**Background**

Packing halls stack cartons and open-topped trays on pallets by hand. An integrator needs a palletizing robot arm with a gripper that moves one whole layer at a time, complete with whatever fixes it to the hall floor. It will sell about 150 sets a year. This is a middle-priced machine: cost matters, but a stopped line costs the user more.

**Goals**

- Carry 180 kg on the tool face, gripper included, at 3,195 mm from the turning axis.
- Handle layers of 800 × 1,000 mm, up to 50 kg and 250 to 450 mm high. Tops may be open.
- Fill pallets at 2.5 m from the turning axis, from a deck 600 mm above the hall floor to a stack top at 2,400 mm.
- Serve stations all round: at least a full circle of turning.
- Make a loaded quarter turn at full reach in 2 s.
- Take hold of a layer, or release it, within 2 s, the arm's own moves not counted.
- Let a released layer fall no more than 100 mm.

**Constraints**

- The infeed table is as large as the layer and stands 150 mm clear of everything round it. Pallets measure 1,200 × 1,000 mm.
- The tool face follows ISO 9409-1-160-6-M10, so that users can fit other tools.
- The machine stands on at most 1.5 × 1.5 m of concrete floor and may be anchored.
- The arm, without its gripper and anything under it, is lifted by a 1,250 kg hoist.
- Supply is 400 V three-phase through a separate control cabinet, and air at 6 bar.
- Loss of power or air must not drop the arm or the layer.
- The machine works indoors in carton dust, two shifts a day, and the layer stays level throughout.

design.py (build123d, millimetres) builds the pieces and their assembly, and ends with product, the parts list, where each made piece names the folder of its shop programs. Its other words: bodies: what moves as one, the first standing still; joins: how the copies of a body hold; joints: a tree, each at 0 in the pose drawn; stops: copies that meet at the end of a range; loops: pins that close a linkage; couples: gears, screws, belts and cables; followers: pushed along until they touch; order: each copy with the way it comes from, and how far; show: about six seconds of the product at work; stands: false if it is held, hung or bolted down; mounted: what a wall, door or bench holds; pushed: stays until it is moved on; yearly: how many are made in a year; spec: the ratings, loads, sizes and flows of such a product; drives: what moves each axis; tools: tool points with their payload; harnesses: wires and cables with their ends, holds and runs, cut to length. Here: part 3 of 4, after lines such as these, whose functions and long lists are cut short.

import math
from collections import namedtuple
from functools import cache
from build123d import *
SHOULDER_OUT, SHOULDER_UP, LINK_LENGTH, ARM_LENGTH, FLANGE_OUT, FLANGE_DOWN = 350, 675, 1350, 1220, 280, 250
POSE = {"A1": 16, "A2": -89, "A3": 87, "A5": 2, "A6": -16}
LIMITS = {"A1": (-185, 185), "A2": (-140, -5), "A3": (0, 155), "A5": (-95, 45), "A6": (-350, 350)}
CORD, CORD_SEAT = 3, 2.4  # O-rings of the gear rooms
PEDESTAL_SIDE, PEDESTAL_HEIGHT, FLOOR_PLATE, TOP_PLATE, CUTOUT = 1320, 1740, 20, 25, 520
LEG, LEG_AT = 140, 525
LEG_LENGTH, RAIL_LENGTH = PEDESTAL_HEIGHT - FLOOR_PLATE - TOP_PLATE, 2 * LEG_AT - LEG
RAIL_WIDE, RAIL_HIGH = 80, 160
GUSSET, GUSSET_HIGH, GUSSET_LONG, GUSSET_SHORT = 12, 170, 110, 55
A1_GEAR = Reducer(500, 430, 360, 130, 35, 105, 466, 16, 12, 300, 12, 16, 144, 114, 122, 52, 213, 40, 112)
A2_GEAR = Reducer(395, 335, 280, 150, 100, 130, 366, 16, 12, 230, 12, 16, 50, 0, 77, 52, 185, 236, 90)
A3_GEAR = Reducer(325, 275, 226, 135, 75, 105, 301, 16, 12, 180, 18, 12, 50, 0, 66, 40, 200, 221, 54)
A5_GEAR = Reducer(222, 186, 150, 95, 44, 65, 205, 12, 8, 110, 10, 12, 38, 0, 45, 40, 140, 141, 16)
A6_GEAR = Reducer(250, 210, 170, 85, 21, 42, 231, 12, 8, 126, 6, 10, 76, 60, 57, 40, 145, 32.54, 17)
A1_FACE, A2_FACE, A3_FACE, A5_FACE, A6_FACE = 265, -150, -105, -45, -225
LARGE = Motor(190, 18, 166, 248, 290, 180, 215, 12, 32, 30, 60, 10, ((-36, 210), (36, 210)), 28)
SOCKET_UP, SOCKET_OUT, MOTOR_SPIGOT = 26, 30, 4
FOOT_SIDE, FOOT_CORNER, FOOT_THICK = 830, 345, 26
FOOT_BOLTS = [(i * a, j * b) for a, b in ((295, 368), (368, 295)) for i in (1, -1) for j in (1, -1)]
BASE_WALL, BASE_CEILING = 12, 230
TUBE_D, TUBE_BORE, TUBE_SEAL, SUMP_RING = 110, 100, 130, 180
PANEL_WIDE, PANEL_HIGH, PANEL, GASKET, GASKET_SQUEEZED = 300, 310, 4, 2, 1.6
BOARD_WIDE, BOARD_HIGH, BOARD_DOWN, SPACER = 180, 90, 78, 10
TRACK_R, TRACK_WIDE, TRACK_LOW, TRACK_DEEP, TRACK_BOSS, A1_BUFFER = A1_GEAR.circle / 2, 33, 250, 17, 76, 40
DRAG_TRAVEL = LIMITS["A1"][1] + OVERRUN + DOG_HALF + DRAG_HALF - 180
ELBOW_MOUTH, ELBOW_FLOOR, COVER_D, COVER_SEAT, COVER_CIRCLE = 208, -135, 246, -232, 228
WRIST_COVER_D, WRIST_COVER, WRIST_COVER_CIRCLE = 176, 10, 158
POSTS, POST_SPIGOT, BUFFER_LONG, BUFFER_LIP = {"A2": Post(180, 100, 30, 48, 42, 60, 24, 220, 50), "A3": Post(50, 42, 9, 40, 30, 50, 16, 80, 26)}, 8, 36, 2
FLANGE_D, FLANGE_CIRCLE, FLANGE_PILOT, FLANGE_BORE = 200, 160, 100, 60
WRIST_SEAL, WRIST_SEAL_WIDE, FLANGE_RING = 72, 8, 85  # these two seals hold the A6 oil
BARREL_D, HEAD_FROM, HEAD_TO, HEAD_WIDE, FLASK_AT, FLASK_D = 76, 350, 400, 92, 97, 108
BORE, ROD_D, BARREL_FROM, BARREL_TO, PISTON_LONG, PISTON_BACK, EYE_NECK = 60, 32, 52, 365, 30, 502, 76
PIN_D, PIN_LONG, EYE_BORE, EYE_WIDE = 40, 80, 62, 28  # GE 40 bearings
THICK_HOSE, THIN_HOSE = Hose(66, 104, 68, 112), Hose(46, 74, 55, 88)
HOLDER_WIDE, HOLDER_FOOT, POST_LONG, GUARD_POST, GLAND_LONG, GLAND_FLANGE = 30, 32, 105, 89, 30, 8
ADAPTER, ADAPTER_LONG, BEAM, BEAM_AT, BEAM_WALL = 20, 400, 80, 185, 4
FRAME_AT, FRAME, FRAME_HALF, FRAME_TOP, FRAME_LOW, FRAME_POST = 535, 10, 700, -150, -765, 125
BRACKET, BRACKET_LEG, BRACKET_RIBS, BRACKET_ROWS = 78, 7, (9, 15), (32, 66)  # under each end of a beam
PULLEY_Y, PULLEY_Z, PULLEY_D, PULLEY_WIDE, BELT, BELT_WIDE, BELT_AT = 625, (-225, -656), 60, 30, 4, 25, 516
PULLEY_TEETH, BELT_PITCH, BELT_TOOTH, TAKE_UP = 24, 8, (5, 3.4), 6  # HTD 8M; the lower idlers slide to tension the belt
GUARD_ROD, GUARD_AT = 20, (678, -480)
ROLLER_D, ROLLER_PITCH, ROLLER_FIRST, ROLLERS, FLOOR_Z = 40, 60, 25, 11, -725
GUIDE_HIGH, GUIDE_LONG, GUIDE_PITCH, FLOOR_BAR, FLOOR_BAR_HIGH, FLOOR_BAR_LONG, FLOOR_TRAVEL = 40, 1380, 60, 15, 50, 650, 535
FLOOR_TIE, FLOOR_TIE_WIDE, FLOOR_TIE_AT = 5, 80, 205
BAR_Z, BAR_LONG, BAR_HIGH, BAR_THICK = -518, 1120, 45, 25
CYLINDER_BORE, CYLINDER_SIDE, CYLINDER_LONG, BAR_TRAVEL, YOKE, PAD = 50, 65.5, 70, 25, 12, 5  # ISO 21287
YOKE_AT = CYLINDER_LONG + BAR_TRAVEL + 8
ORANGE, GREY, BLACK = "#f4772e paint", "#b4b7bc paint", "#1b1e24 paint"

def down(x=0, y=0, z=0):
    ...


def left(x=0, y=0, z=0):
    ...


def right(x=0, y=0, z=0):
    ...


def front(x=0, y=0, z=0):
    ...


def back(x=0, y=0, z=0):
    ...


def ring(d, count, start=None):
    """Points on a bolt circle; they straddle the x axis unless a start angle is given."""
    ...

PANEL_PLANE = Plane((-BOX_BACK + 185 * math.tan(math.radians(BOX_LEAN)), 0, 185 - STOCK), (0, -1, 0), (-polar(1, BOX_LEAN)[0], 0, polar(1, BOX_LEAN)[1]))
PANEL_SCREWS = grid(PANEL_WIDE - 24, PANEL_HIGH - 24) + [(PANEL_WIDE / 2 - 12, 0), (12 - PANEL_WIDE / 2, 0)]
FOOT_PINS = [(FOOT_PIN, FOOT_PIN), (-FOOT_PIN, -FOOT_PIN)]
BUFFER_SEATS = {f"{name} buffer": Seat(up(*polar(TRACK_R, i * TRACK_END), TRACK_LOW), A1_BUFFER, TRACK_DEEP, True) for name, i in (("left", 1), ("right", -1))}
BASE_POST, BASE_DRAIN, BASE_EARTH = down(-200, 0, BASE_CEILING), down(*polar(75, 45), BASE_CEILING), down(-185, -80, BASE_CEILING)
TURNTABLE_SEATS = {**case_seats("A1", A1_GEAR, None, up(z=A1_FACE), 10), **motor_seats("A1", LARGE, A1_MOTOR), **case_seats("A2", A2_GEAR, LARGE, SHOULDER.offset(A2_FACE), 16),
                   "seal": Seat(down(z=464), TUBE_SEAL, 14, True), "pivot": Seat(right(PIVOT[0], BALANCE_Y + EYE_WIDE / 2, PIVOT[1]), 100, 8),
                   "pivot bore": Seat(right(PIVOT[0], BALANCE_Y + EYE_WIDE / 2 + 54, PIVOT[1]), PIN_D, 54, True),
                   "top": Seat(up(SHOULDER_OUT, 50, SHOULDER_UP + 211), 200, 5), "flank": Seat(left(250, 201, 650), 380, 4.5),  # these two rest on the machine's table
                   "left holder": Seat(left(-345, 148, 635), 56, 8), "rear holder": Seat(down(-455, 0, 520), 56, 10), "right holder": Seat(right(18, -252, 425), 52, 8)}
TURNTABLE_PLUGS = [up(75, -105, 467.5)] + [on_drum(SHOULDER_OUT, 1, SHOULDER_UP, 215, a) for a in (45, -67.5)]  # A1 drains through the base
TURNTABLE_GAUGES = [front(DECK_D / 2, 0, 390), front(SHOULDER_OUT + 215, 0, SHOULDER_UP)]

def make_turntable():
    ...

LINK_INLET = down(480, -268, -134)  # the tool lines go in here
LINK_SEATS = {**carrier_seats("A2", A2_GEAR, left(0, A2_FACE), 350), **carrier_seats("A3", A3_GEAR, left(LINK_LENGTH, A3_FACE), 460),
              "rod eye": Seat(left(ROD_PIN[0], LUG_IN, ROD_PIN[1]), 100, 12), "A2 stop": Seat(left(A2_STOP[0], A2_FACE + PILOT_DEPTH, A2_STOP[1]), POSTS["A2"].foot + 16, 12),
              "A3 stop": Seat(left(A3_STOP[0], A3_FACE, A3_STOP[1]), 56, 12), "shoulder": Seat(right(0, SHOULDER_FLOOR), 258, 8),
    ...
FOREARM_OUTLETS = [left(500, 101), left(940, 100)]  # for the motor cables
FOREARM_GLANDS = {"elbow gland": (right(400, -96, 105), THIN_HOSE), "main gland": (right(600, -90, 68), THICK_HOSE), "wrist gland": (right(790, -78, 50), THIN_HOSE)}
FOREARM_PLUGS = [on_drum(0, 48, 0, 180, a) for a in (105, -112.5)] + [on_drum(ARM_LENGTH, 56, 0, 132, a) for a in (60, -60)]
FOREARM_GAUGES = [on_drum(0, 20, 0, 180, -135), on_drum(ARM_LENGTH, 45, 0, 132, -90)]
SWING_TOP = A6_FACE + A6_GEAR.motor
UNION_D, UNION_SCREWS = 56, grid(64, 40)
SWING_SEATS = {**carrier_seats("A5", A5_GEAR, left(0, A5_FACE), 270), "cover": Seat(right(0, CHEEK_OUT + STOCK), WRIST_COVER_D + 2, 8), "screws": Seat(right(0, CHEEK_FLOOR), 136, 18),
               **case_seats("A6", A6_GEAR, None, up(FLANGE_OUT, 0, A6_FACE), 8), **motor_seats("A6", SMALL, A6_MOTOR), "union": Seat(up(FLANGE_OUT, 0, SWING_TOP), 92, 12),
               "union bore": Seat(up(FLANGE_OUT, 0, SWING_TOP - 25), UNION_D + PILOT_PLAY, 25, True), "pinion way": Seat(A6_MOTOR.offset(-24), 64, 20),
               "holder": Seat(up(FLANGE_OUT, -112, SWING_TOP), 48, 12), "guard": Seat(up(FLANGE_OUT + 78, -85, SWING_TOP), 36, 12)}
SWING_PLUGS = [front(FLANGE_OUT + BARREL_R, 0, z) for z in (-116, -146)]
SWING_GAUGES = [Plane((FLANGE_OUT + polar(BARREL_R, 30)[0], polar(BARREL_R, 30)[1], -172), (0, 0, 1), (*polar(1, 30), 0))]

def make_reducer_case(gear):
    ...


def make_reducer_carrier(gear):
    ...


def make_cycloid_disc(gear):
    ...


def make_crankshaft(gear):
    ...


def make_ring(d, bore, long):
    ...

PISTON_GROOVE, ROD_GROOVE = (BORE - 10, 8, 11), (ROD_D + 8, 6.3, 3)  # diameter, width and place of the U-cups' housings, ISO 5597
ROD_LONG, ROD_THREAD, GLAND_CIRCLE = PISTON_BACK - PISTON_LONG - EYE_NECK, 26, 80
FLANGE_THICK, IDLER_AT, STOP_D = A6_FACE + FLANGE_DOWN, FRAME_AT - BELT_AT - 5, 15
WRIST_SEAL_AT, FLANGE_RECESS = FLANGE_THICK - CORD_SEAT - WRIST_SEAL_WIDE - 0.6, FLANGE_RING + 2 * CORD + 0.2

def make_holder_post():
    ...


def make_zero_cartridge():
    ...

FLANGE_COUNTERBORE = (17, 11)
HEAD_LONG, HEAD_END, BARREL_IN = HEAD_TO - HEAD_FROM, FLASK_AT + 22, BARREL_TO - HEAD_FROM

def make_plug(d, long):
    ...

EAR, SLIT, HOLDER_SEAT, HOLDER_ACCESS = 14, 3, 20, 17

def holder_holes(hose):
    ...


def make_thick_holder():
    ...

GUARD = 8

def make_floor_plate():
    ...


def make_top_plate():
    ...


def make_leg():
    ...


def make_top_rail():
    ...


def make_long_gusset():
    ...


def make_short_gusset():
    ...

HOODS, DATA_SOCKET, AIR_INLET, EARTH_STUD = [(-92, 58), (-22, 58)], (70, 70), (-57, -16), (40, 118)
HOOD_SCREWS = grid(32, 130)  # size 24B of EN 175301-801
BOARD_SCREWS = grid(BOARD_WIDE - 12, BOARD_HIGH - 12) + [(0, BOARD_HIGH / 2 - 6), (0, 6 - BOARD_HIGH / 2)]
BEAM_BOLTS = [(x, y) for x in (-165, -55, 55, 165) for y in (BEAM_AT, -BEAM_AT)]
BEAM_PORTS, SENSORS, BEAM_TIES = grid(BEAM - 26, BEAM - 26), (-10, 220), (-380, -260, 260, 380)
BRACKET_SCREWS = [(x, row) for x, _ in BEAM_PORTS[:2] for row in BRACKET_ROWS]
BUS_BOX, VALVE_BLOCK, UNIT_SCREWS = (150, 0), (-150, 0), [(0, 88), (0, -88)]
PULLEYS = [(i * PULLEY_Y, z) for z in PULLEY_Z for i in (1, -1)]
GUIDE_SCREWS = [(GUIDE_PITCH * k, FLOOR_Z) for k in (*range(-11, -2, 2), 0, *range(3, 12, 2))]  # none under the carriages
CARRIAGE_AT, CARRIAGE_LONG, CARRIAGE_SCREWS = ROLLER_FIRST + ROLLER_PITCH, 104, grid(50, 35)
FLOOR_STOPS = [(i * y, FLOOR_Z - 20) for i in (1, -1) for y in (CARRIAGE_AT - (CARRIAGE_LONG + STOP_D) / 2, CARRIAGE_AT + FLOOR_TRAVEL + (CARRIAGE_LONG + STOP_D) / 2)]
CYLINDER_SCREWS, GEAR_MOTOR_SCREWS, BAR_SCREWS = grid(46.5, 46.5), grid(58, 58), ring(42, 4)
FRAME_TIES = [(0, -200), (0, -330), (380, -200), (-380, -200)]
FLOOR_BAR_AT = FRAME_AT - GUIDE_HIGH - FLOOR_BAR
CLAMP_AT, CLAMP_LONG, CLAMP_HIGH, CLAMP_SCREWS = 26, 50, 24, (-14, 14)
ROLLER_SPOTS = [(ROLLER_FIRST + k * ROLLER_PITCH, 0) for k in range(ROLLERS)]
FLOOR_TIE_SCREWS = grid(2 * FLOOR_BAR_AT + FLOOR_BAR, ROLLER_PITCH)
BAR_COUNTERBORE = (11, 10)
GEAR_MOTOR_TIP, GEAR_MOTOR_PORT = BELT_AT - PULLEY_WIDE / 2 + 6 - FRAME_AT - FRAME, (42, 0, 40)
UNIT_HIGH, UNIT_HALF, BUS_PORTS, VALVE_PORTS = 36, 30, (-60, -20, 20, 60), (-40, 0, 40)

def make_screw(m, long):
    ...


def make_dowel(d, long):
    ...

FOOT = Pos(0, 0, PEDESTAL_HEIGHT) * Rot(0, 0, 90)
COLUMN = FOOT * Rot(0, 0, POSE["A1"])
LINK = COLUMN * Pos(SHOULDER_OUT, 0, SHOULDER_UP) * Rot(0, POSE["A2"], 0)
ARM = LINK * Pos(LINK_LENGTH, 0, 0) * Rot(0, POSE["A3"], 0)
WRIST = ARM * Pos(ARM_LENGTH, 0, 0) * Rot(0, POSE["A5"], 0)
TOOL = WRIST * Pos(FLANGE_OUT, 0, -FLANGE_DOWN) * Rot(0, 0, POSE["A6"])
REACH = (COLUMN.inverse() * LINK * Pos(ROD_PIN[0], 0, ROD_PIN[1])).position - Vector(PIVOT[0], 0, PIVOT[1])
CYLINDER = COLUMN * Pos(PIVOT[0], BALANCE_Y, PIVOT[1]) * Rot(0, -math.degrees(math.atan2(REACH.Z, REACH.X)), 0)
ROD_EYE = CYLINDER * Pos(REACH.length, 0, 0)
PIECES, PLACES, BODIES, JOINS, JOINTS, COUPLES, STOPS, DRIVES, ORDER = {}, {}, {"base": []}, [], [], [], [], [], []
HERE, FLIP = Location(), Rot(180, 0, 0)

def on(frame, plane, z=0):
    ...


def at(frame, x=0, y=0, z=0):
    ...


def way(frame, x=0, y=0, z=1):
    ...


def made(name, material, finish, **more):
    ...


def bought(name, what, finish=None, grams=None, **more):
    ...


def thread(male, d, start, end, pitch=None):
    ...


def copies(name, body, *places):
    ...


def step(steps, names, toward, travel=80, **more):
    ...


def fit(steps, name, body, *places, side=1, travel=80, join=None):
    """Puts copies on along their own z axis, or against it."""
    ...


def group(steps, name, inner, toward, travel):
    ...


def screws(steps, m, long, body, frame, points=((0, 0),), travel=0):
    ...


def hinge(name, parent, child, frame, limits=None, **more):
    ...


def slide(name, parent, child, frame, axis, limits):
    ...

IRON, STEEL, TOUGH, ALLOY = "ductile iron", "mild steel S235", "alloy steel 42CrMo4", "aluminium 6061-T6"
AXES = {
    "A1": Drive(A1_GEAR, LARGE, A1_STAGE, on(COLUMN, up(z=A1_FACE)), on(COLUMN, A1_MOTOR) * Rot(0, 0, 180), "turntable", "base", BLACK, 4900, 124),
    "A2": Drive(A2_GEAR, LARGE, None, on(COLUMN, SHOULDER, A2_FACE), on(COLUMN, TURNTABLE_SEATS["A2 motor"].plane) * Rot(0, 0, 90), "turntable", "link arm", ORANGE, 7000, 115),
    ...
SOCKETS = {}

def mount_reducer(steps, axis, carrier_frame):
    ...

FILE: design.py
def mount_motor(steps, axis, frame, toward):
    """A motor with its pinion or sun gear; its sockets are turned toward a direction of the frame."""
    gear, motor, stage, face, mount, case, carrier, _, rated, speed = AXES[axis]
    size, rating = ("Large", "6.5 kW 36 Nm 22 A") if motor is LARGE else ("Small", "2.5 kW 10 Nm 8 A")
    what, rotor = f"servo motor 600 V {rating}, with 24 V brake, resolver and shaft seal", f"{axis} rotor"
    part = lambda name, share, look, **more: bought(f"{size} motor {name}", what, look, 1000 * motor.kg * share, material="steel", **more)
    ports = [thread(False, 20, (motor.body / 2, y, z), (motor.body / 2 - 9, y, z), 1.5) for y, z in motor.sockets]
    unit = (copies(part("housing", 0.34, BLACK, threads=ports), case, mount) + copies(part("rotor", 0.25, "steel", threads=[thread(False, 8, (0, 0, -motor.tip), (0, 0, 22 - motor.tip))]), rotor, mount)
            + copies(part("stator", 0.25, "copper"), case, mount) + copies(part("bearing", 0.015, "steel"), case, mount * Pos(0, 0, 4), mount * Pos(0, 0, motor.length - 16))
            + copies(part("brake", 0.1, "blackened steel"), case, mount * Pos(0, 0, motor.length - 52)) + copies(part("resolver", 0.012, "brass"), case, mount * Pos(0, 0, motor.length))
            + copies(part("cap", 0.018, BLACK), case, mount * Pos(0, 0, motor.length)))
    inner, tip = [{"put": unit}], mount * Pos(0, 0, -motor.tip)
    sense = -1 if axis in ("A1", "A3") else 1
    hinge(rotor, case, rotor, mount * Pos(0, 0, 12))
    if stage:
        pinion = fit(inner, made(f"{axis} pinion", TOUGH, "steel"), rotor, tip * Pos(0, 0, -0.5), side=-1)
        fit(inner, made("Shaft washer", "steel C45", "steel"), rotor, tip * Pos(0, 0, -0.5) * FLIP)
        screws(inner, 8, 20, rotor, tip * Pos(0, 0, -4.5) * FLIP)
        hinge(f"{axis} wheel", case, f"{axis} wheel", face * Pos(0, 0, 0.975 * gear.length))
        COUPLES.append({"follows": f"{axis} wheel", "drive": axis, "ratio": sense * gear.ratio, "between": [f"{axis} sun gear-1", f"{axis} carrier-1"], "unit": True})
        COUPLES.append({"follows": rotor, "drive": f"{axis} wheel", "ratio": -stage.wheel / stage.pinion, "between": [pinion[0], f"{axis} wheel-1"]})
    else:
        step(inner, [f"{axis} sun gear-1"], way(mount, z=-1))
        screws(inner, 8, 25, rotor, tip * Pos(0, 0, -8) * FLIP)
        COUPLES.append({"follows": rotor, "drive": axis, "ratio": sense * gear.ratio, "between": [f"{axis} sun gear-1", f"{axis} carrier-1"], "unit": True})
    for (y, z), (kind, what, grams) in zip(motor.sockets, (("Power", "M23", 120), ("Resolver", "M17", 70))):
        foot = Plane(at(mount, motor.body / 2, y, z), way(frame, *toward), way(mount, 1, 0, 0)).location
        socket = fit(inner, bought(f"{kind} socket", f"rotatable angled socket {what}", BLACK, grams, threads=[thread(True, 20, (0, 0, 0), (0, 0, -8), 1.5)]), case, foot)
        SOCKETS[axis, kind] = {"on": socket[0], "at": at(foot, SOCKET_OUT, 0, SOCKET_UP), "out": way(foot, 1, 0, 0)}
    fit(steps, bought(f"{size} motor seal", f"ORING {motor.pilot - 2 * CORD}x{CORD}"), case, mount * Pos(0, 0, -MOTOR_SPIGOT - CORD_SEAT / 2), travel=320)
    group(steps, f"{axis} motor", inner, way(mount), 320)
    screws(steps, motor.screw, 35 if motor is LARGE else 25, case, mount * Pos(0, 0, motor.thick), ring(motor.circle, 4))
    DRIVES.append({"joint": axis, "by": unit[:2], "rated": rated, "peak": 2.5 * rated, "speed": speed, "brake": True})


def service_points(steps, body, frame, plugs, gauges):
    for plane in plugs:
        fit(steps, bought("Oil plug", "magnetic oil plug DIN 906 M16x1.5", "zinc steel", 14, threads=[thread(True, 16, (0, 0, 0), (0, 0, -12), 1.5)]), body, on(frame, plane), travel=20)
    for plane in gauges:
        fit(steps, made("Zero cartridge", "stainless steel 303", "steel", threads=[thread(True, 12, (0, 0, -3), (0, 0, -10))]), body, on(frame, plane), travel=20)


def gauge_threads(planes):
    return [thread(False, 12, p.origin, p.offset(-12).origin) for p in planes]


HOLDS = {}


def holder(steps, name, hose, body, seat, along, post=False):
    """A hose holder on a seat; the conduit runs along a direction of the product."""
    if post:
        fit(steps, made("Holder post", ALLOY, ORANGE), body, seat)
    foot = seat * Pos(0, 0, POST_LONG * post)
    middle = Plane(at(foot, z=hose.foot), Vector(way(foot)).cross(Vector(along)), along).location
    collar = step(steps, copies(made("Thick holder" if hose is THICK_HOSE else "Thin holder", ALLOY, ORANGE), body, middle), way(foot), 30)
    screws(steps, 10, 35 + POST_LONG * post, body, foot * Pos(0, 0, HOLDER_SEAT))
    screws(steps, 6, 25, body, on(middle, holder_holes(hose)[0].plane))
    HOLDS[name] = {"by": collar[0], "at": at(middle), "along": along}


def stop_post(steps, axis):
    """Meets a lug a degree or two past each limit."""
    seat, size = on(LINK, LINK_SEATS[f"{axis} stop"].plane), POSTS[axis]
    post = fit(steps, made(f"{axis} stop post", TOUGH, ORANGE), "link arm", seat)
    fit(steps, made(f"{axis} buffer", "TPU", "#e8783a plastic"), "link arm", seat * Pos(0, 0, size.long - BUFFER_LONG - BUFFER_LIP), join=(post[0], "press"))
    screws(steps, size.screw, size.screw_long, "link arm", seat * Pos(0, 0, size.long))


def drag_stop(steps):
    """The block lies greased in its track, and the gear ring above keeps it there."""
    buffers = fit(steps, made("A1 buffer", "TPU", "#e8783a plastic"), "base", *(on(FOOT, s.plane) for s in BUFFER_SEATS.values()), join=("Base-1", "press"))
    drag = fit(steps, made("Drag block", "steel C45", "blackened steel"), "drag block", FOOT * Pos(0, 0, TRACK_LOW))
    hinge("drag block", "base", "drag block", FOOT * Pos(0, 0, TRACK_LOW + TRACK_DEEP / 2), (-DRAG_TRAVEL, DRAG_TRAVEL))
    STOPS.extend({"joint": "drag block", "at": i * DRAG_TRAVEL, "between": [drag[0], buffer]} for i, buffer in zip((1, -1), buffers))


def build_pedestal():
    quarters = [Rot(0, 0, a) for a in range(0, 360, 90)]
    floor = step(ORDER, copies(made("Floor plate", STEEL, GREY), "base", HERE), None)
    legs = fit(ORDER, made("Leg", STEEL, GREY), "base", *(q * Pos(LEG_AT, LEG_AT, FLOOR_PLATE) for q in quarters), join=(floor[0], "weld"))
    for name, turns in (("Long gusset", (180, 270)), ("Short gusset", (0, 90))):
        for turn in turns:
            gussets = copies(made(name, STEEL, GREY), "base", *(on(q * Pos(LEG_AT, LEG_AT, FLOOR_PLATE) * Rot(0, 0, turn), right(LEG / 2, GUSSET / 2)) for q in quarters))
            step(ORDER, gussets, [0, 0, 1])
            JOINS.extend([g, other, "weld"] for g, leg in zip(gussets, legs) for other in (leg, floor[0]))
    rails = copies(made("Top rail", STEEL, GREY), "base", *(on(q, right(LEG_AT, RAIL_LENGTH / 2, PEDESTAL_HEIGHT - TOP_PLATE - RAIL_HIGH / 2)) for q in quarters))
    step(ORDER, rails, [0, 0, 1], 200)
    top = fit(ORDER, made("Top plate", STEEL, "#d4d6da paint"), "base", FOOT * Pos(0, 0, -TOP_PLATE))
    JOINS.extend([r, legs[k - j], "weld"] for k, r in enumerate(rails) for j in (0, 1))  # MAG fillets throughout
    JOINS.extend([other, top[0], "weld"] for other in legs + rails)
    fit(ORDER, bought("Foot dowel", "ISO2338 20x45"), "base", *(FOOT * Pos(x, y, -24) for x, y in FOOT_PINS), join=(top[0], "press"))


def build_column():
    steps = []
    step(steps, copies(made("Turntable", IRON, ORANGE, threads=gauge_threads(TURNTABLE_GAUGES)), "turntable", COLUMN), None)
    service_points(steps, "turntable", COLUMN, TURNTABLE_PLUGS, TURNTABLE_GAUGES)
    fit(steps, bought("Tube seal", "radial shaft seal 110x130x12 FKM", "black rubber", 70, material="rubber FKM"), "turntable", on(COLUMN, TURNTABLE_SEATS["seal"].plane), join=("Turntable-1", "press"))
    for name, along, post in (("left", Rot(0, 110, 0), False), ("rear", Rot(0, 0, 90), False), ("right", HERE, True)):
        holder(steps, name, THICK_HOSE, "turntable", on(COLUMN, TURNTABLE_SEATS[f"{name} holder"].plane), way(COLUMN * along, 1, 0, 0), post)
    mount_reducer(steps, "A1", FOOT * Pos(0, 0, A1_FACE))
    foot = []
    step(foot, copies(made("Base", IRON, ORANGE), "base", FOOT), None)
    service_points(foot, "base", FOOT, [BASE_DRAIN], [])
    fit(foot, bought("Earth screw", "ISO4762 M6x12", "zinc steel"), "base", on(FOOT, BASE_EARTH, 1), travel=20)
    fit(foot, bought("Sump seal", f"ORING {SUMP_RING}x{CORD}"), "base", FOOT * Pos(0, 0, A1_FACE - CORD_SEAT / 2))
    drag_stop(foot)
    group(steps, "foot", foot, [0, 0, -1], 200)
    screws(steps, 16, 60, "base", on(FOOT, down(z=BASE_CEILING)), ring(A1_GEAR.out_circle, A1_GEAR.out_count))
    fit(steps, made("Cable tube", STEEL, "steel"), "base", FOOT * Pos(0, 0, BASE_CEILING - 6), side=-1, travel=280, join=("Base-1", "press"))
    holder(steps, "base", THICK_HOSE, "base", on(FOOT, BASE_POST), way(FOOT, 1, 0, 0), True)
    group(ORDER, "column", steps, [0, 0, 1], 100)
    for x, y in FOOT_BOLTS:
        for name, z in ((bought("Foot washer", "ISO7089 M24"), 0), (bought("Foot bolt", "ISO4017 M24x55", ORANGE), 4)):
            step(ORDER, copies(name, "base", FOOT * Pos(x, y, FOOT_THICK + z)), None, path=[[0, 0, 65], way(FOOT, x, y, 0)])
    hinge("A1", "base", "turntable", AXES["A1"].face * Pos(0, 0, 40), limits("A1"))
    mount_motor(ORDER, "A1", COLUMN, (0, 0.5, 0.866))
    mount_reducer(ORDER, "A2", on(LINK, left(), A2_FACE))


def limits(axis):
    return [end - POSE[axis] for end in LIMITS[axis]]


def build_shoulder():
    steps = []
    step(steps, copies(made("Link arm", IRON, ORANGE), "link arm", LINK), None)
    for axis in POSTS:
        stop_post(steps, axis)
    fit(steps, bought("Edge grommet", "grommet 64 x 52 EPDM", "black rubber", 25, material="rubber EPDM"), "link arm", on(LINK, LINK_INLET), join=("Link arm-1", "press"))
    group(ORDER, "link arm", steps, way(LINK, 0, -1, 0), 300)
    screws(ORDER, 16, 60, "link arm", on(LINK, LINK_SEATS["shoulder"].plane), ring(A2_GEAR.out_circle, A2_GEAR.out_count))
    for name, lean in (("lower", 8), ("upper", 0)):
        holder(ORDER, name, THICK_HOSE, "link arm", on(LINK, LINK_SEATS[f"{name} holder"].plane), way(LINK * Rot(0, lean, 0), -1, 0, 0))
    hinge("A2", "turntable", "link arm", AXES["A2"].face * Pos(0, 0, 40), limits("A2"))
    mount_motor(ORDER, "A2", COLUMN, (-0.8, 0.6, 0))


def build_forearm():
    steps = []
    step(steps, copies(made("Forearm", IRON, ORANGE, threads=gauge_threads(FOREARM_GAUGES)), "forearm", ARM), None)
    service_points(steps, "forearm", ARM, FOREARM_PLUGS, FOREARM_GAUGES)
    mount_reducer(steps, "A3", on(LINK, left(LINK_LENGTH), A3_FACE))
    mount_reducer(steps, "A5", on(WRIST, left(), A5_FACE))
    for name, (plane, hose) in FOREARM_GLANDS.items():
        seat = on(ARM, plane)
        gland = fit(steps, made("Thick gland" if hose is THICK_HOSE else "Thin gland", ALLOY, ORANGE), "forearm", seat)
        screws(steps, 6, 16, "forearm", seat * Pos(0, 0, GLAND_FLANGE), ring(hose.flange - 14, 4))
        HOLDS[name] = {"by": gland[0], "at": at(seat, z=GLAND_LONG / 2), "along": way(seat)}
    for name, plane in zip(("rear outlet", "front outlet"), FOREARM_OUTLETS):
        grommet = fit(steps, bought("Cable grommet", "split cable grommet 64 mm EPDM", "black rubber", 60, material="rubber EPDM"), "forearm", on(ARM, plane), join=("Forearm-1", "press"))
        HOLDS[name] = {"by": grommet[0], "at": at(on(ARM, plane, -4)), "along": way(on(ARM, plane))}
    group(ORDER, "forearm", steps, way(ARM, 0, 1, 0), 200)
    screws(ORDER, 12, 50, "link arm", on(LINK, LINK_SEATS["elbow"].plane), ring(A3_GEAR.out_circle, A3_GEAR.out_count))
    seat = on(LINK, LINK_SEATS["cover"].plane)
    step(ORDER, copies(made("Elbow cover", "PA12", ORANGE), "link arm", LINK), way(seat), 100)
    screws(ORDER, 5, 20, "link arm", seat * Pos(0, 0, 12), ring(COVER_CIRCLE, 4))
    HOLDS["elbow"] = {"by": "Elbow cover-1", "at": at(seat, z=13), "along": way(seat)}
    hinge("A3", "link arm", "forearm", AXES["A3"].face * Pos(0, 0, 40), limits("A3"))
    mount_motor(ORDER, "A3", ARM, (0, -0.6, -0.8))


def build_wrist():
    steps = []
    step(steps, copies(made("Swing frame", "aluminium A356", ORANGE, threads=gauge_threads(SWING_GAUGES)), "swing frame", WRIST), None)  # the foundry treats it to T6
    service_points(steps, "swing frame", WRIST, SWING_PLUGS, SWING_GAUGES)
    mount_reducer(steps, "A6", TOOL * Pos(0, 0, FLANGE_THICK))
    inner = []
    flange = step(inner, copies(made("Tool flange", "steel C45", "blackened steel"), "tool", TOOL), None)
    fit(inner, bought("Wrist seal", "radial shaft seal 56x72x8 FKM", "black rubber", 20, material="rubber FKM"), "tool", TOOL * Pos(0, 0, WRIST_SEAL_AT), join=(flange[0], "press"))  # runs on the rotary union
    fit(inner, bought("Flange seal", f"ORING {FLANGE_RING}x{CORD}"), "tool", TOOL * Pos(0, 0, FLANGE_THICK - CORD_SEAT / 2))
    group(steps, "flange", inner, way(TOOL, z=-1), 80)
    screws(steps, 10, 30, "tool", on(TOOL, down(z=FLANGE_COUNTERBORE[1])), ring(A6_GEAR.out_circle, A6_GEAR.out_count))
    fit(steps, bought("Flange dowel", "ISO2338 10x24"), "tool", TOOL * Pos(0, FLANGE_CIRCLE / 2, -12), side=-1, join=("Tool flange-1", "press"))
    group(ORDER, "wrist", steps, way(WRIST, 0, -1, 0), 300)
    cheek, circle = on(WRIST, SWING_SEATS["screws"].plane), ring(A5_GEAR.out_circle, A5_GEAR.out_count)
    fit(ORDER, bought("Washer M12", "ISO7089 M12"), "swing frame", *(cheek * Pos(*p) for p in circle))  # 300 HV; they keep the heads from sinking into the light alloy
    screws(ORDER, 12, 40, "swing frame", cheek * Pos(0, 0, 2.5), circle)
    cover = on(WRIST, SWING_SEATS["cover"].plane)
    fit(ORDER, made("Wrist cover", ALLOY, ORANGE), "swing frame", cover)
    screws(ORDER, 6, 20, "swing frame", cover * Pos(0, 0, WRIST_COVER), ring(WRIST_COVER_CIRCLE, 4))
    holder(ORDER, "wrist", THIN_HOSE, "swing frame", cover * Pos(0, 0, WRIST_COVER), way(WRIST * Rot(0, 15, 0), -1, 0, 0))
    union, what = on(WRIST, SWING_SEATS["union"].plane), "rotary union with slip ring, 1 air passage and 6 circuits of 10 A"
    step(ORDER, copies(bought("Union stator", what, ORANGE, 1300), "swing frame", union) + copies(bought("Union seal", what, "black rubber", material="rubber NBR"), "swing frame", union * Pos(0, 0, -12))
         + copies(bought("Union rotor", what, "aluminium", 700), "tool", union * Rot(0, 0, POSE["A6"])), way(union), 260)
    screws(ORDER, 6, 20, "swing frame", union * Pos(0, 0, 8), UNION_SCREWS)
    holder(ORDER, "union", THIN_HOSE, "swing frame", on(WRIST, SWING_SEATS["holder"].plane), way(WRIST, 0, 1, 0))
    guard = on(WRIST, SWING_SEATS["guard"].plane)
    fit(ORDER, made("Guard post", ALLOY, ORANGE), "swing frame", guard)
    fit(ORDER, made("Hose guard", ALLOY, ORANGE), "swing frame", guard * Pos(0, 0, GUARD_POST))
    screws(ORDER, 10, 110, "swing frame", guard * Pos(0, 0, GUARD_POST + GUARD))
    hinge("A5", "forearm", "swing frame", AXES["A5"].face * Pos(0, 0, 25), limits("A5"))
    hinge("A6", "swing frame", "tool", AXES["A6"].face * Pos(0, 0, 25), limits("A6"))
    mount_motor(ORDER, "A5", ARM, (-1, 0, 0))
    mount_motor(ORDER, "A6", WRIST, (-0.8, 0, -0.6))


def build_counterbalance():
    steps, rod_steps, weldable = [], [], "structural steel S355"
    eye, head, barrel = on(CYLINDER, right()), on(CYLINDER, front(HEAD_FROM)), on(CYLINDER, front(BARREL_FROM))
    step(steps, copies(made("Rear eye", weldable, BLACK), "cylinder", eye), None)
    fit(steps, made("Barrel", weldable, BLACK), "cylinder", barrel, join=("Rear eye-1", "weld"))
    fit(steps, made("Head block", weldable, BLACK), "cylinder", head, join=("Barrel-1", "weld"))
    what = "maintenance-free spherical plain bearing GE 40 UK-2RS"
    step(steps, copies(bought("Pivot bearing outer", what, "steel", 190), "cylinder", eye * Pos(0, 0, 3 - EYE_WIDE / 2))
         + copies(bought("Pivot bearing inner", what, "steel", 130), "turntable", eye * Pos(0, 0, -EYE_WIDE / 2)), way(eye))
    JOINS.append(["Pivot bearing outer-1", "Rear eye-1", "press"])
    piston, fine = on(ROD_EYE, front(-PISTON_BACK)), lambda male, start, end: thread(male, 20, (0, 0, start), (0, 0, end), 1.5)
    step(rod_steps, copies(made("Piston rod", "steel C45", "chrome", threads=[fine(True, -3, -ROD_THREAD), fine(True, ROD_LONG + 3, ROD_LONG + ROD_THREAD)]), "rod", piston * Pos(0, 0, PISTON_LONG)), None)
    fit(rod_steps, made("Piston", "cast iron", "steel", threads=[fine(False, 0, PISTON_LONG)]), "rod", piston, side=-1)
    step(rod_steps, copies(bought("Piston seal", "hydraulic U-cup 60x50x7.5, polyurethane 93 Shore A, 400 bar", "blue rubber", 6, material="TPU"), "rod", piston * Pos(0, 0, PISTON_GROOVE[2])), None, in_place="opened")
    group(steps, "piston", rod_steps, way(head), 400)
    guide, guide_steps = head * Pos(0, 0, HEAD_LONG), []
    step(guide_steps, copies(made("Rod guide", "cast iron", BLACK), "cylinder", guide), None)
    step(guide_steps, copies(bought("Guide seal 90 Shore", "ORING 54x3.5"), "cylinder", guide * Pos(0, 0, -7.1)), None, in_place="opened")
    step(guide_steps, copies(bought("Rod seal", "hydraulic U-cup 32x40x5.7, polyurethane 93 Shore A, 400 bar", "blue rubber", 3, material="TPU"), "cylinder", guide * Pos(0, 0, sum(ROD_GROOVE[1:])) * FLIP), None, in_place="opened")
    group(steps, "rod guide", guide_steps, way(head), 200)
    screws(steps, 8, 30, "cylinder", guide * Pos(0, 0, 14), ring(GLAND_CIRCLE, 4))
    fit(steps, bought("Bellows", "rod bellows 50/32 NBR, 50 to 360 long", "black rubber", 60, material="rubber NBR"), "cylinder", guide * Pos(0, 0, 14), travel=160, join=("Rod guide-1", "press"))
    step(steps, copies(bought("Bellows clip", "band clip 56 mm", "zinc steel", 7, flexible=True), "cylinder", guide * Pos(0, 0, 16)), None, in_place="opened")
    JOINS.append(["Bellows clip-1", "Bellows-1", "clamp"])
    end, end_steps = on(ROD_EYE, left()), []
    step(end_steps, copies(made("Rod eye", "steel C45", "blackened steel", threads=[thread(False, 20, (-EYE_NECK, 0, 0), (ROD_THREAD + 3 - EYE_NECK, 0, 0), 1.5)]), "rod", end), None)
    step(end_steps, copies("Pivot bearing outer", "rod", end * Pos(0, 0, 3 - EYE_WIDE / 2)) + copies("Pivot bearing inner", "link arm", end * Pos(0, 0, -EYE_WIDE / 2)), way(end))
    JOINS.append(["Pivot bearing outer-2", "Rod eye-1", "press"])
    group(steps, "rod eye", end_steps, way(head), 80)
    fit(steps, bought("Accumulator", "diaphragm accumulator 0.75 l 250 bar", BLACK, 2900, threads=[thread(True, 18, (0, 0, 0), (0, 0, -12), 1.5)]), "cylinder", *(head * Pos(0, y) * FLIP for y in (FLASK_AT, -FLASK_AT)), travel=20)
    port = [thread(True, 10, (0, 0, 0), (0, 0, -8), 1)]
    fit(steps, bought("Pressure gauge", "pressure gauge 40 mm 250 bar", BLACK, 90, threads=port), "cylinder", on(head, left(0, HEAD_END, 26)))
    fit(steps, bought("Filling valve", "filling and drain valve M10x1 with burst disc", "zinc steel", 6, threads=port), "cylinder", on(head, right(0, -HEAD_END, 26)))
    ORDER.append({"group": "counterbalance", "steps": steps})
    step(ORDER, ["@counterbalance"], way(eye), 200)
    fit(ORDER, made("Pivot pin", TOUGH, "blackened steel"), "turntable", eye * Pos(0, 0, EYE_WIDE / 2 + 10) * FLIP, side=-1, travel=130)
    screws(ORDER, 12, 110, "turntable", eye * Pos(0, 0, EYE_WIDE / 2 + 10))
    hinge("balancer pivot", "turntable", "cylinder", eye, (-16, 17))
    travel = (BARREL_FROM + PISTON_BACK - REACH.length, HEAD_TO - 14 - PISTON_LONG + PISTON_BACK - REACH.length)
    slide("balancer rod", "cylinder", "rod", guide, way(head), travel)
    STOPS.extend({"joint": "balancer rod", "at": end, "between": ["Piston-1", other]} for end, other in zip(travel, ("Rear eye-1", "Rod guide-1")))


def pin_rod_end():
    pin = on(LINK, LINK_SEATS["pin head"].plane, 10)
    fit(ORDER, "Pivot pin", "link arm", pin * FLIP, side=-1, travel=130)
    fit(ORDER, made("Pin plate", "steel C45", "blackened steel"), "link arm", pin * FLIP * Pos(0, 0, 10 + PIN_LONG), travel=20)
    screws(ORDER, 12, 110, "link arm", pin)


SIDES = [on(TOOL * Rot(0, 0, a), front(FRAME_AT)) for a in (0, 180)]  # x along the frame, y up, z outward from its inner face


def inward(side, x, y, z=0):
    return side * Pos(x, y) * FLIP * Pos(0, 0, z)


def tie_mount(steps, name, seat, lift):
    mount = fit(steps, bought("Tie mount", "screw-on cable tie mount", "light grey plastic", 2, material="PA6"), "tool", seat, travel=20)
    screws(steps, 4, 8, "tool", seat * Pos(0, 0, 3))
    HOLDS[name] = {"tie": mount[0], "at": at(seat, 17, 0, 8 + lift), "along": way(seat, 0, 1, 0)}

def build_gripper_side(k, side):
    """One side frame with its guide, belt drive and centring bar."""
    steps, n, corner = [], k + 1, PULLEYS[k]
    step(steps, copies(made("Side frame", ALLOY, "#c9cacd paint"), "tool", side), None)
    what, halves = "linear guide size 25, rail 1380 with two long carriages", ("rear floor", "front floor")[::1 - 2 * k]
    taps = [thread(False, 6, (*p, GUIDE_HIGH), (*p, GUIDE_HIGH - 12)) for p in CARRIAGE_SCREWS]
    rail = copies(bought("Guide rail", what, "steel", 4400), "tool", inward(side, 0, FLOOR_Z))
    carriages = [copies(bought("Carriage", what, "steel", 690, threads=taps), half, inward(side, i * CARRIAGE_AT, FLOOR_Z))[0] for half, i in zip(halves, (1, -1))]
    step(steps, rail + carriages, way(side, z=-1))
    screws(steps, 6, 20, "tool", inward(side, 0, FLOOR_Z, 13), [(x, 0) for x, _ in GUIDE_SCREWS])
    stops = fit(steps, made("Floor stop", ALLOY, "aluminium"), "tool", *(inward(side, *p) for p in FLOOR_STOPS))
    screws(steps, 6, 30, "tool", inward(side, 0, FLOOR_STOPS[0][1], 20), [(x, 0) for x, _ in FLOOR_STOPS])
    motor, what = side * Pos(*corner, FRAME) * Rot(0, 0, 180 * (1 - k)), "planetary gear motor 24 V 70 W 5 Nm with brake, encoder and driver"
    unit = copies(bought("Floor motor", what, "aluminium", 1700), "tool", motor) + copies(bought("Floor motor shaft", what, "steel", 60, threads=[thread(False, 5, (0, 0, GEAR_MOTOR_TIP), (0, 0, GEAR_MOTOR_TIP + 13))]), f"pulley {n}", motor)
    step(steps, unit, way(side))
    screws(steps, 5, 16, "tool", motor * Pos(0, 0, 7), GEAR_MOTOR_SCREWS)
    pulley = fit(steps, bought("Drive pulley", "timing pulley HTD 8M 24 teeth", "aluminium", 220), f"pulley {n}", motor * Pos(0, 0, GEAR_MOTOR_TIP - 6), side=-1)
    screws(steps, 5, 16, f"pulley {n}", motor * Pos(0, 0, GEAR_MOTOR_TIP - 6) * FLIP)
    slide(halves[0], "tool", halves[0], inward(side, CARRIAGE_AT, FLOOR_Z, 15), way(side, 1, 0, 0), (0, FLOOR_TRAVEL))
    STOPS.extend({"joint": halves[0], "at": end, "between": [carriages[0], stop]} for end, stop in zip((0, FLOOR_TRAVEL), stops))
    hinge(f"pulley {n}", "tool", f"pulley {n}", motor * Pos(0, 0, 15))
    COUPLES.append({"follows": f"pulley {n}", "drive": halves[0], "ratio": 360 / (PULLEY_TEETH * BELT_PITCH), "between": [pulley[0], f"Belt clamp-{n}"],
                    "belt": f"Belt-{n}"})
    DRIVES.append({"joint": halves[0], "by": unit, "rated": 160, "peak": 400, "speed": 400, "brake": True})
    for j, spot in enumerate(p for p in PULLEYS if p != corner):
        body, seat, inner = f"idler {3 * k + j + 1}", IDLER_AT, []
        fit(steps, made("Idler spacer", "steel C45", "blackened steel"), "tool", inward(side, *spot))
        idler = step(inner, copies(made("Idler", ALLOY, "aluminium"), body, inward(side, *spot, seat - 10)), None)
        rings = copies(bought("Idler bearing outer", "BEARING 6201"), body, inward(side, *spot, seat)) + copies(bought("Idler bearing inner", "BEARING 6201"), "tool", inward(side, *spot, seat))
        step(inner, rings, way(side, z=-1))
        JOINS.append([rings[0], idler[0], "press"])
        group(steps, body, inner, way(side, z=-1), 60)
        screws(steps, 12, 50, "tool", inward(side, *spot, seat + 10))
        fit(steps, bought("Washer M12", "ISO7089 M12"), "tool", side * Pos(*spot, FRAME))
        fit(steps, bought("Nut M12", "ISO7040 M12"), "tool", side * Pos(*spot, FRAME + 2.5))
        hinge(body, "tool", body, side * Pos(*spot, -seat - 5))
        COUPLES.append({"follows": body, "drive": f"pulley {n}", "between": [idler[0], pulley[0]], "belt": f"Belt-{n}"})
    step(steps, copies(bought("Belt", "open-ended timing belt HTD 8M 25 wide", "black rubber", 480, material="rubber"), "tool", side * Pos(0, 0, BELT_AT - BELT_WIDE / 2 - FRAME_AT)), None,
         in_place="wound")
    seat, what, bar = inward(side, 0, BAR_Z), "guided compact air cylinder ISO 21287 50 x 25", f"centring bar {n}"
    feet = [thread(False, 8, (*p, 0), (*p, 17)) for p in CYLINDER_SCREWS]
    taps = [thread(False, 6, (*p, YOKE_AT + YOKE), (*p, YOKE_AT)) for p in BAR_SCREWS]
    unit = copies(bought("Air cylinder", what, "aluminium", 620, threads=feet), "tool", seat) + copies(bought("Air piston", what, "aluminium", 300, threads=taps), bar, seat)
    yoke = seat * Pos(0, 0, YOKE_AT + YOKE)
    step(steps, unit, way(seat))
    screws(steps, 8, 25, "tool", side * Pos(0, BAR_Z, FRAME), CYLINDER_SCREWS)
    plate = fit(steps, made("Centring bar", ALLOY, "aluminium"), bar, yoke)
    screws(steps, 6, 25, bar, yoke * Pos(0, 0, BAR_THICK - BAR_COUNTERBORE[1]), BAR_SCREWS)
    fit(steps, made("Bar pad", "rubber NBR", "grey rubber"), bar, yoke * Pos(0, 0, BAR_THICK), join=(plate[0], "glue"))
    slide(bar, "tool", bar, seat * Pos(0, 0, CYLINDER_LONG - 8), way(seat), (-BAR_TRAVEL, 0))
    STOPS.extend({"joint": bar, "at": end, "between": unit[::-1]} for end in (-BAR_TRAVEL, 0))
    DRIVES.append({"joint": bar, "by": unit, "rated": 1050, "peak": 1170, "speed": 200})  # at 6 bar
    for half, i in zip(halves, (1, -1)):
        place = side * Pos(0, FLOOR_Z) * (Pos(0, 0, -GUIDE_HIGH - FLOOR_BAR) if i > 0 else Pos(0, 0, -GUIDE_HIGH) * Rot(0, 180, 0))
        step(steps, copies(made("Floor bar", ALLOY, "aluminium"), half, place), way(side, z=-1))
        screws(steps, 6, 25, half, inward(side, i * CARRIAGE_AT, FLOOR_Z, GUIDE_HIGH + FLOOR_BAR), CARRIAGE_SCREWS)
    clamp = TOOL * Rot(0, 0, 180 * k) * Pos(FLOOR_BAR_AT, CLAMP_AT, FLOOR_Z + FLOOR_BAR_HIGH / 2)
    step(steps, copies(made("Belt clamp", ALLOY, "aluminium"), halves[0], clamp), way(side, z=-1))
    fit(steps, made("Belt jaw", ALLOY, "aluminium"), halves[0], clamp, travel=30)
    screws(steps, 6, 35, halves[0], clamp * Pos(FLOOR_BAR / 2, 0, CLAMP_HIGH), [(0, y) for y in CLAMP_SCREWS])
    return steps


def build_gripper():
    steps, across, rolling = build_gripper_side(0, SIDES[0]), way(SIDES[0], z=-1), []
    beams = [on(TOOL, front(0, y, -ADAPTER - BEAM / 2)) for y in (BEAM_AT, -BEAM_AT)]
    step(steps, copies(made("Beam", "aluminium 6063-T6", "#dfe0e3 paint"), "tool", *beams), across)
    step(steps, copies(made("Guard rod", ALLOY, "aluminium"), "tool", *(on(TOOL, front(0, i * GUARD_AT[0], GUARD_AT[1])) for i in (1, -1))), across)
    what = "conveyor roller 40 x 940 aluminium, with ball bearings and 11 mm hexagon spindle"
    for half, i in (("rear floor", 1), ("front floor", -1)):
        for y, _ in ROLLER_SPOTS:
            place = on(TOOL, front(0, i * y, FLOOR_Z))
            spindle = copies(bought("Roller spindle", what, "steel", 500), half, place)
            body = spindle[0].replace("Roller spindle-", "roller ")
            step(steps, spindle + copies(bought("Roller", what, "aluminium", 520), body, place), across, 30)
            rolling.append((body, half, body, place * Pos(0, 0, FLOOR_BAR_AT - 17)))
    group(steps, "near side", build_gripper_side(1, SIDES[1]), across, 150)
    for roller in rolling:
        hinge(*roller)
    for side in SIDES:
        screws(steps, 10, 30, "tool", side * Pos(0, -ADAPTER - BEAM / 2, FRAME), [(x + i * BEAM_AT, y) for x, y in BEAM_PORTS for i in (1, -1)])
        screws(steps, 8, 25, "tool", side * Pos(0, GUARD_AT[1], FRAME), [(GUARD_AT[0], 0), (-GUARD_AT[0], 0)])
        for i in (1, -1):
            corner = inward(side, i * BEAM_AT, -ADAPTER - BEAM)
            fit(steps, bought("Corner bracket", "die-cast corner bracket for 80 mm profiles", "aluminium", 300, material="aluminium A380"), "tool", corner, travel=20)
            for leg in (corner, on(corner, left()) * Rot(0, 0, 180)):
                screws(steps, 6, 16, "tool", leg * Pos(0, 0, BRACKET_LEG), BRACKET_SCREWS, BRACKET)
    for half, i in (("rear floor", 1), ("front floor", -1)):
        under = on(TOOL, down(0, i * FLOOR_TIE_AT, FLOOR_Z - FLOOR_BAR_HIGH / 2))
        fit(steps, made("Floor tie", ALLOY, "aluminium"), half, under)
        screws(steps, 6, 16, half, under * Pos(0, 0, FLOOR_TIE), FLOOR_TIE_SCREWS)
    for x in SENSORS:
        seat = on(beams[1], back(-BEAM / 2, 0, x))
        fit(steps, bought("Light sensor", "diffuse light sensor 24 V with M8 socket", "light grey plastic", 60), "tool", seat)
        screws(steps, 4, 25, "tool", seat * Pos(0, 0, 20), [(10, 0), (-10, 0)])
    for x in BEAM_TIES:
        tie_mount(steps, f"beam {x}", on(beams[0], right(0, -BEAM / 2, x)), 3.5)
    for k, side in enumerate(SIDES):
        tie_mount(steps, f"high {k}", inward(side, *FRAME_TIES[0]), 5.5)
        tie_mount(steps, f"low {k}", inward(side, *FRAME_TIES[1]), 5.5)
        tie_mount(steps, f"outer {k}", side * Pos(*FRAME_TIES[2 + k], FRAME) * Rot(0, 0, 90), 3.5)
    fit(ORDER, made("Adapter plate", ALLOY, "aluminium"), "tool", TOOL, side=-1)
    screws(ORDER, 10, 35, "tool", on(TOOL, down(z=-ADAPTER)), ring(FLANGE_CIRCLE, 6, 0))
    for name, what, spot, grams in (("Fieldbus box", "CANopen I/O box 24 V 10 A, 8 M12 ports", BUS_BOX, 400), ("Valve block", "valve block 24 V, two 5/2 valves with check valves", VALVE_BLOCK, 600)):
        fit(ORDER, bought(name, what, "light grey plastic", grams), "tool", on(TOOL, down(*spot, -ADAPTER)))
        screws(ORDER, 5, 16, "tool", on(TOOL, down(*spot, -ADAPTER), 6), UNIT_SCREWS)
    group(ORDER, "cage", steps, [0, 0, -1], 150)
    screws(ORDER, 10, 40, "tool", on(TOOL, down(z=-ADAPTER - BEAM_WALL)), BEAM_BOLTS, 125)
    for x, y in BEAM_BOLTS:
        step(ORDER, copies(bought("Nut M10", "ISO7040 M10"), "tool", TOOL * Pos(x, y)), None, path=[[0, 0, 21], way(TOOL, 0, 3 * y, 0)])


PANEL_FRAME = on(FOOT, PANEL_PLANE, GASKET_SQUEEZED)
BOARD_FRAME = PANEL_FRAME * Pos(0, -BOARD_DOWN, -SPACER) * Rot(0, 180, 0)


def build_panel():
    steps, face = [], PANEL_FRAME * Pos(0, 0, PANEL)
    step(steps, copies(made("Panel", STEEL, ORANGE), "base", PANEL_FRAME), None)
    for spot in HOODS:
        fit(steps, bought("Heavy socket", "heavy-duty panel socket 24B with lid, modular insert 830 V 40 A", ORANGE, 420), "base", face * Pos(*spot))
        screws(steps, 4, 10, "base", face * Pos(*spot, 5), HOOD_SCREWS)
    for name, what, spot, m in (("Data socket", "panel socket M23 6-pole", DATA_SOCKET, 20), ("Air inlet", "bulkhead push-in fitting 8 mm", AIR_INLET, 16)):
        fit(steps, bought(name, what, ORANGE, 60, threads=[thread(True, m, (0, 0, 0), (0, 0, -20), 1.5)]), "base", face * Pos(*spot))
        fit(steps, bought(f"Lock nut M{m}", f"lock nut M{m}x1.5", "brass", 8, threads=[thread(False, m, (0, 0, 0), (0, 0, 5), 1.5)]), "base", PANEL_FRAME * Pos(*spot) * FLIP)
    screws(steps, 6, 25, "base", face, [EARTH_STUD])  # the paint is masked here
    fit(steps, bought("Earth nut", "ISO4032 M6"), "base", PANEL_FRAME * Pos(*EARTH_STUD) * FLIP)
    for z in (-6.2, -12.4):
        fit(steps, "Earth nut", "base", PANEL_FRAME * Pos(*EARTH_STUD, z) * FLIP)
    fit(steps, bought("Board spacer", "hexagon spacer M3 x 10", "brass", 2, threads=[thread(True, 3, (0, 0, 0), (0, 0, -3)), thread(False, 3, (0, 0, SPACER), (0, 0, SPACER - 7))]), "base",
        *(BOARD_FRAME * Pos(*p, -SPACER) for p in BOARD_SCREWS))
    fit(steps, made("Resolver board", "FR4", "green plastic"), "base", BOARD_FRAME)  # varnished
    screws(steps, 3, 6, "base", BOARD_FRAME * Pos(0, 0, 1.6), BOARD_SCREWS)
    fit(ORDER, made("Panel gasket", "rubber NBR", "black rubber"), "base", on(FOOT, PANEL_PLANE))
    group(ORDER, "panel", steps, way(face), 100)
    screws(ORDER, 6, 16, "base", face, PANEL_SCREWS)


build_pedestal()
build_column()
build_counterbalance()
build_shoulder()
pin_rod_end()
build_forearm()
build_wrist()
build_gripper()
build_panel()


# ---------------------------------------------------------------- wiring
# The cabinet, which is left out, holds the fuses of every rail, the five inverters, the brake outputs and the stop circuit that cuts both.
# Rail                     source                      reaches
# 600 V, 14 A (55 A peak)  inverters A1, A2, A3        large motors, by Heavy socket-1 and a 4 mm2 cable each
# 600 V, 6 A (20 A peak)   inverters A5, A6            small motors, by Heavy socket-2 and a 1.5 mm2 cable each
# 24 V, 1 A a brake        brake outputs               each brake, by a pair in its motor's cable
# 24 V, 0.5 A              control supply              Resolver board, by the Data socket, which also carries its RS-422 link
# 7 V at 8 kHz, 3.3 V      Resolver board, J1 to J5    each resolver and winding sensor, by a screened cable
# 24 V, 6.5 A              tool supply                 Fieldbus box, by Heavy socket-2 and the slip ring; from it the floor motors, valves and light sensors
# Air, 6 bar               Air inlet                   Valve block, by the rotary union; from it the centring cylinders
# Motor currents are the mean of a cycle, to which the inverters hold each cable; 180 kg at full reach takes 12 A, full torque 22 A (8 A in the wrist).

DATA_NETS = ["+24V_IN", "GND", "TX_P", "TX_N", "RX_P", "RX_N"]
COLOURS = ["white", "brown", "green", "yellow", "grey", "pink", "blue", "red"]
THICK_CONDUIT, THIN_CONDUIT = "conduit 50", "conduit 34"
MOTOR_LEADS = {"A1": (1250, 1310), "A2": (800, 735), "A3": (605, 565), "A5": (275, 335), "A6": (850, 850)}  # free lengths: power, resolver


def resolver_nets(axis):
    return ["EXC1" if AXES[axis].motor is LARGE else "EXC2", "GND", f"{axis}_SIN", "MID", f"{axis}_COS", "MID", f"{axis}_TEMP", "GND"]


def led(frame, *points):
    return [at(frame, *p) for p in points]


def port(copy, by, frame, point, out, **more):
    return {"on": copy, "by": by, "at": at(frame, *point), "out": way(frame, *out), **more}


def cable(kind, start, end, cores=None, **more):
    """Cores are (net, colour, amps), pin to like pin."""
    return {"kind": kind, "from": start, "to": end, **more, **({"cores": [[net, str(k), str(k), *rest] for k, (net, *rest) in enumerate(cores, 1)]} if cores else {})}


def covered(cover, *via):
    return {"via": list(via), "cover": cover}


def bus_cores(amps):
    return [("PE", "green-yellow", 0), ("TOOL_24V", "red", amps), ("TOOL_0V", "black", amps), ("CAN_H", "white", 0.05), ("CAN_L", "blue", 0.05)]


def arm_harness():
    inward, across = (0, 0, -1), way(PANEL_FRAME, 1, 0, 0)
    modules = [port(f"Heavy socket-{k + 1}", "ferrule", PANEL_FRAME, (x, y + rise, PANEL - 18), inward, row=across, pitch=5) for k, (x, y) in enumerate(HOODS) for rise in (-36, 0, 36)]
    ends = {"tool in": modules[5], "air in": port("Air inlet-1", "fitting", PANEL_FRAME, (*AIR_INLET, PANEL - 20), inward),
            "slip ring": port("Union stator-1", "lead", WRIST, (FLANGE_OUT, -32, SWING_TOP + THIN_HOSE.foot), (0, -1, 0))}
    cables = [cable("5x1.5 screened robot cable", "tool in", "slip ring", bus_cores(6.5)), cable("PU hose 8x6", "air in", "slip ring", d=8)]
    for k, (axis, drive) in enumerate(AXES.items()):
        mm2, amps = (4, 14) if drive.motor is LARGE else (1.5, 6)
        ends |= {f"{axis} in": modules[k], f"{axis} board": {"board": "Resolver board-1", "ref": f"J{k + 1}", "keyed": "numbered sleeves and staggered lengths"},
                 f"{axis} power": {**SOCKETS[axis, "Power"], "by": "M23 6", "keyed": "numbered sleeves"}, f"{axis} resolver": {**SOCKETS[axis, "Resolver"], "by": "M17 8", "keyed": "numbered sleeves"}}
        power = [(f"{axis}_U", "black", amps), (f"{axis}_V", "brown", amps), ("PE", "green-yellow", 0), (f"{axis}_BRAKE+", "red 1 mm2", 1), (f"{axis}_BRAKE-", "blue 1 mm2", 1), (f"{axis}_W", "grey", amps)]
        cables += [cable(f"6x{mm2} screened robot cable", f"{axis} in", f"{axis} power", power, d=13 if drive.motor is LARGE else 10),
                   cable("8x0.25 screened robot cable", f"{axis} board", f"{axis} resolver", [(net, colour, 0.05) for net, colour in zip(resolver_nets(axis), COLOURS)])]
    holds = {name: hold for name, hold in HOLDS.items() if "by" in hold}
    tube = led(FOOT, (-55, 0, 110), (0, 0, 250), (0, 0, 460))
    runs = [[name, 440 if name in ("A3 in", "tool in") else 415 if name.endswith(" in") else 385, "base"] for name in ends if name.endswith((" in", " board"))]
    runs += [
        covered(THICK_CONDUIT, "base", 1290, *tube, *led(COLUMN, (-20, 12, 700), (-160, 100, 810), (-285, 195, 750)), "left",
                365, *led(COLUMN, (-400, 180, 505)), "rear", 728, *led(COLUMN, (-400, -190, 445), (-300, -325, 436), (-150, -405, 428)), "right",
                655, *led(COLUMN, (300, -415, 455), (410, -412, 600)), "lower", 895, *led(LINK, (630, -424, -25)), "upper",
                1070, *led(LINK, (1310, -435, -60)), *led(ARM, (330, -440, 65), (540, -300, 70)), "main gland"),
        covered("braid", "main gland", 255, *led(ARM, (560, 0, 40)), "rear outlet"),
        covered("braid", "main gland", 490, *led(ARM, (680, -5, 30), (850, -5, -30)), "front outlet"),
        covered("braid", "lower", 1440, *led(LINK, (300, -390, -140), (410, -300, -205), (480, -268, -134), (560, -268, -30), (1100, -220, 0), (1290, -170, 0)), "elbow"),
        covered(THIN_CONDUIT, "elbow", 680, *led(ARM, (80, -350, 20), (250, -335, 65), (380, -230, 100)), "elbow gland"),
        covered("braid", "elbow gland", 575, *led(ARM, (460, 10, 100), (600, 45, 90), (740, 10, 70)), "wrist gland"),
        covered(THIN_CONDUIT, "wrist gland", 640, *led(ARM, (860, -215, 45), (1050, -200, 20)), "wrist", 390, *led(WRIST, (120, -190, -28), (230, -225, -30)), "union", 81, "slip ring")]
    for k, plug in enumerate(("power", "resolver")):
        runs += [["base", MOTOR_LEADS["A1"][k], *led(FOOT, (-85, 15, 140), (-38, 15, 250), (-38, 15, 460)), *led(COLUMN, (-60, -20, 720), (-150, 10, 830), (-250, 70, 840)), f"A1 {plug}"],
                 ["left", MOTOR_LEADS["A2"][k], *led(COLUMN, (-270, 250, 520), (0, 340, 540)), f"A2 {plug}"],
                 ["rear outlet", MOTOR_LEADS["A3"][k], *led(ARM, (430, 190, -50), (220, 180, -170)), f"A3 {plug}"],
                 ["front outlet", MOTOR_LEADS["A5"][k], f"A5 {plug}"],
                 ["front outlet", MOTOR_LEADS["A6"][k], *led(ARM, (980, 230, -70), (1150, 260, -200), (1330, 230, -130)), f"A6 {plug}"]]
    return {"name": "Arm", "after": "Panel gasket-1", "ends": ends, "holds": holds, "runs": runs, "cables": cables}


def panel_harness():
    x, y = HOODS[1]
    ends = {"data": port("Data socket-1", "solder", PANEL_FRAME, (*DATA_SOCKET, PANEL - 20), (0, 0, -1), pitch=2.5), "board": {"board": "Resolver board-1", "ref": "J6"},
            "frame": port("Heavy socket-2", "ferrule", PANEL_FRAME, (x + 17, y, -12), (1, 0, 0)), "stud": port("Earth nut-1", "ring M6", PANEL_FRAME, (*EARTH_STUD, -5.2), (0, -1, 0))}
    return {"name": "Panel", "after": "Resolver board-1", "ends": ends, "runs": [["data", 185, "board"], ["frame", 75, "stud"]], "wires": [["PE", "frame.1", "stud.1", "4 mm2 green-yellow"]],
            "cables": [cable("6x0.25 screened cable", "data", "board", [(net, colour, 0.5) for net, colour in zip(DATA_NETS, COLOURS)])]}


def earth_harness():
    ends = {"stud": port("Earth nut-2", "ring M6", PANEL_FRAME, (*EARTH_STUD, -11.4), (1, 0, 0)), "base": port("Base-1", "ring M6", FOOT, BASE_EARTH.origin, (-1, 0, 0), row=[0, 0, -1], after="Earth screw-1")}
    return {"name": "Base earth", "after": "Panel gasket-1", "ends": ends, "runs": [["stud", 420, at(FOOT, -440, -115, 270), at(FOOT, -300, -90, 185), "base"]], "wires": [["PE", "stud.1", "base.1", "4 mm2 green-yellow"]]}


def gripper_harnesses():
    level, harnesses = -ADAPTER - 22, []
    bus = lambda side, k: port("Fieldbus box-1", "M12 5", TOOL, (BUS_BOX[0] + side * UNIT_HALF, BUS_PORTS[k], level), (side, 0, 0), keyed="numbered sleeves")
    valve = lambda side, k, by="fitting": port("Valve block-1", by, TOOL, (VALVE_BLOCK[0] + side * UNIT_HALF, VALVE_PORTS[k], level), (side, 0, 0))
    rotor = lambda by, x: port("Union rotor-1", by, TOOL, (x, 0, -ADAPTER - 12), (0, 0, -1))

    def single(name, kind, start, end, via, cores=None, **more):
        harnesses.append({"name": name, "ends": {"a": start, "b": end}, "holds": {h: HOLDS[h] for h in via if isinstance(h, str)},
                          "runs": [covered("grey sleeve", "a", *via, "b")], "cables": [cable(kind, "a", "b", cores, **more)]})

    single("Tool supply", "5x1 cable", rotor("lead", 12), bus(1, 1) | {"by": "M12 power 5"}, [420, *led(TOOL, (70, -8, -125), (220, -20, -135), (265, -20, -85))], bus_cores(6.5))
    single("Tool air", "PU hose 8x6", rotor("fitting", -12), valve(-1, 2), [370, *led(TOOL, (-60, 20, -110), (-190, 40, -120), (-225, 40, -80))], d=8)
    single("Valves", "3x0.25 cable", bus(-1, 2), valve(1, 2, "M12 5"), [175], [("VALVE_1", "brown", 0.1), ("VALVE_2", "white", 0.1), ("TOOL_0V", "blue", 0.2)])
    for k, i in enumerate((1, -1)):
        motor = port(f"Floor motor-{k + 1}", "M12 5", PLACES["Floor motor"][k], GEAR_MOTOR_PORT, (1, 0, 0))
        ties = [415, at(TOOL, -90, 130, -108), "beam -260", 125, "beam -380"] if k else [270, at(TOOL, 300, 125, -100), "beam 380"]
        single(f"Floor drive {k + 1}", "5x0.5 screened cable", bus(i, 3), motor, [*ties, 370, *led(TOOL, (i * 465, 262, -118), (i * 545, 300, -115)), f"outer {k}", 180], bus_cores(3))
        single(f"Light sensor {k + 1}", "3x0.25 cable", bus(-i, 0), port(f"Light sensor-{k + 1}", "M8 3", PLACES["Light sensor"][k], (62, 0, -8), (0, 0, -1)), [205],
               [("TOOL_24V", "brown", 0.05), (f"CARTON_{k + 1}", "black", 0.01), ("TOOL_0V", "blue", 0.05)])
        ends = {f"valve {j}": valve(i, j) for j in (0, 1)} | {f"cylinder {j}": port(f"Air cylinder-{k + 1}", "fitting", TOOL, (i * (FRAME_AT - 8 - (CYLINDER_LONG - 16) * j), 0, BAR_Z + CYLINDER_SIDE / 2), (0, 0, 1)) for j in (0, 1)}
        runs = [[f"high {k}", 132, f"low {k}"]] + [run for j in (0, 1) for run in ([f"valve {j}", (735, 430)[k], at(TOOL, i * 330, -70 + 10 * j, -100), f"high {k}"], [f"low {k}", 168 + 7 * j, f"cylinder {j}"])]
        harnesses.append({"name": f"Centring air {k + 1}", "ends": ends, "holds": {h: HOLDS[h] for h in runs[0][::2]}, "runs": runs,
                          "cables": [cable("PU hose 6x4", f"valve {j}", f"cylinder {j}", d=6) for j in (0, 1)]})
    return harnesses


HARNESSES = [arm_harness(), panel_harness(), earth_harness(), *gripper_harnesses()]


def placed(name, piece):
    return [place * piece for place in PLACES[name]]


if __name__ == "__main__":
    assembly = Compound(children=[
        *placed("Floor plate", make_floor_plate()),  # Floor plate
        *placed("Leg", make_leg()),  # Leg
        *placed("Long gusset", make_long_gusset()),  # Long gusset
        *placed("Short gusset", make_short_gusset()),  # Short gusset
        *placed("Top rail", make_top_rail()),  # Top rail
        *placed("Top plate", make_top_plate()),  # Top plate
        *placed("Foot dowel", make_dowel(20, 45)),  # Foot dowel
        *placed("Turntable", make_turntable()),  # Turntable
        *placed("Oil plug", make_plug(16, 12)),  # Oil plug
        *placed("Zero cartridge", make_zero_cartridge()),  # Zero cartridge
        *placed("Tube seal", make_ring(TUBE_SEAL, TUBE_D - 0.1, 12)),  # Tube seal
        *placed("Thick holder", make_thick_holder()),  # Thick holder
        *placed("Screw M10x35", make_screw(10, 35)),  # Screw M10x35
        *placed("Screw M6x25", make_screw(6, 25)),  # Screw M6x25
        *placed("Holder post", make_holder_post()),  # Holder post
        *placed("Screw M10x140", make_screw(10, 140)),  # Screw M10x140
        *placed("A1 reducer case", make_reducer_case(A1_GEAR)),  # A1 reducer case
        *placed("A1 carrier", make_reducer_carrier(A1_GEAR)),  # A1 carrier
        *placed("A1 cycloid disc", make_cycloid_disc(A1_GEAR)),  # A1 cycloid disc
        *placed("A1 crankshaft", make_crankshaft(A1_GEAR)),  # A1 crankshaft
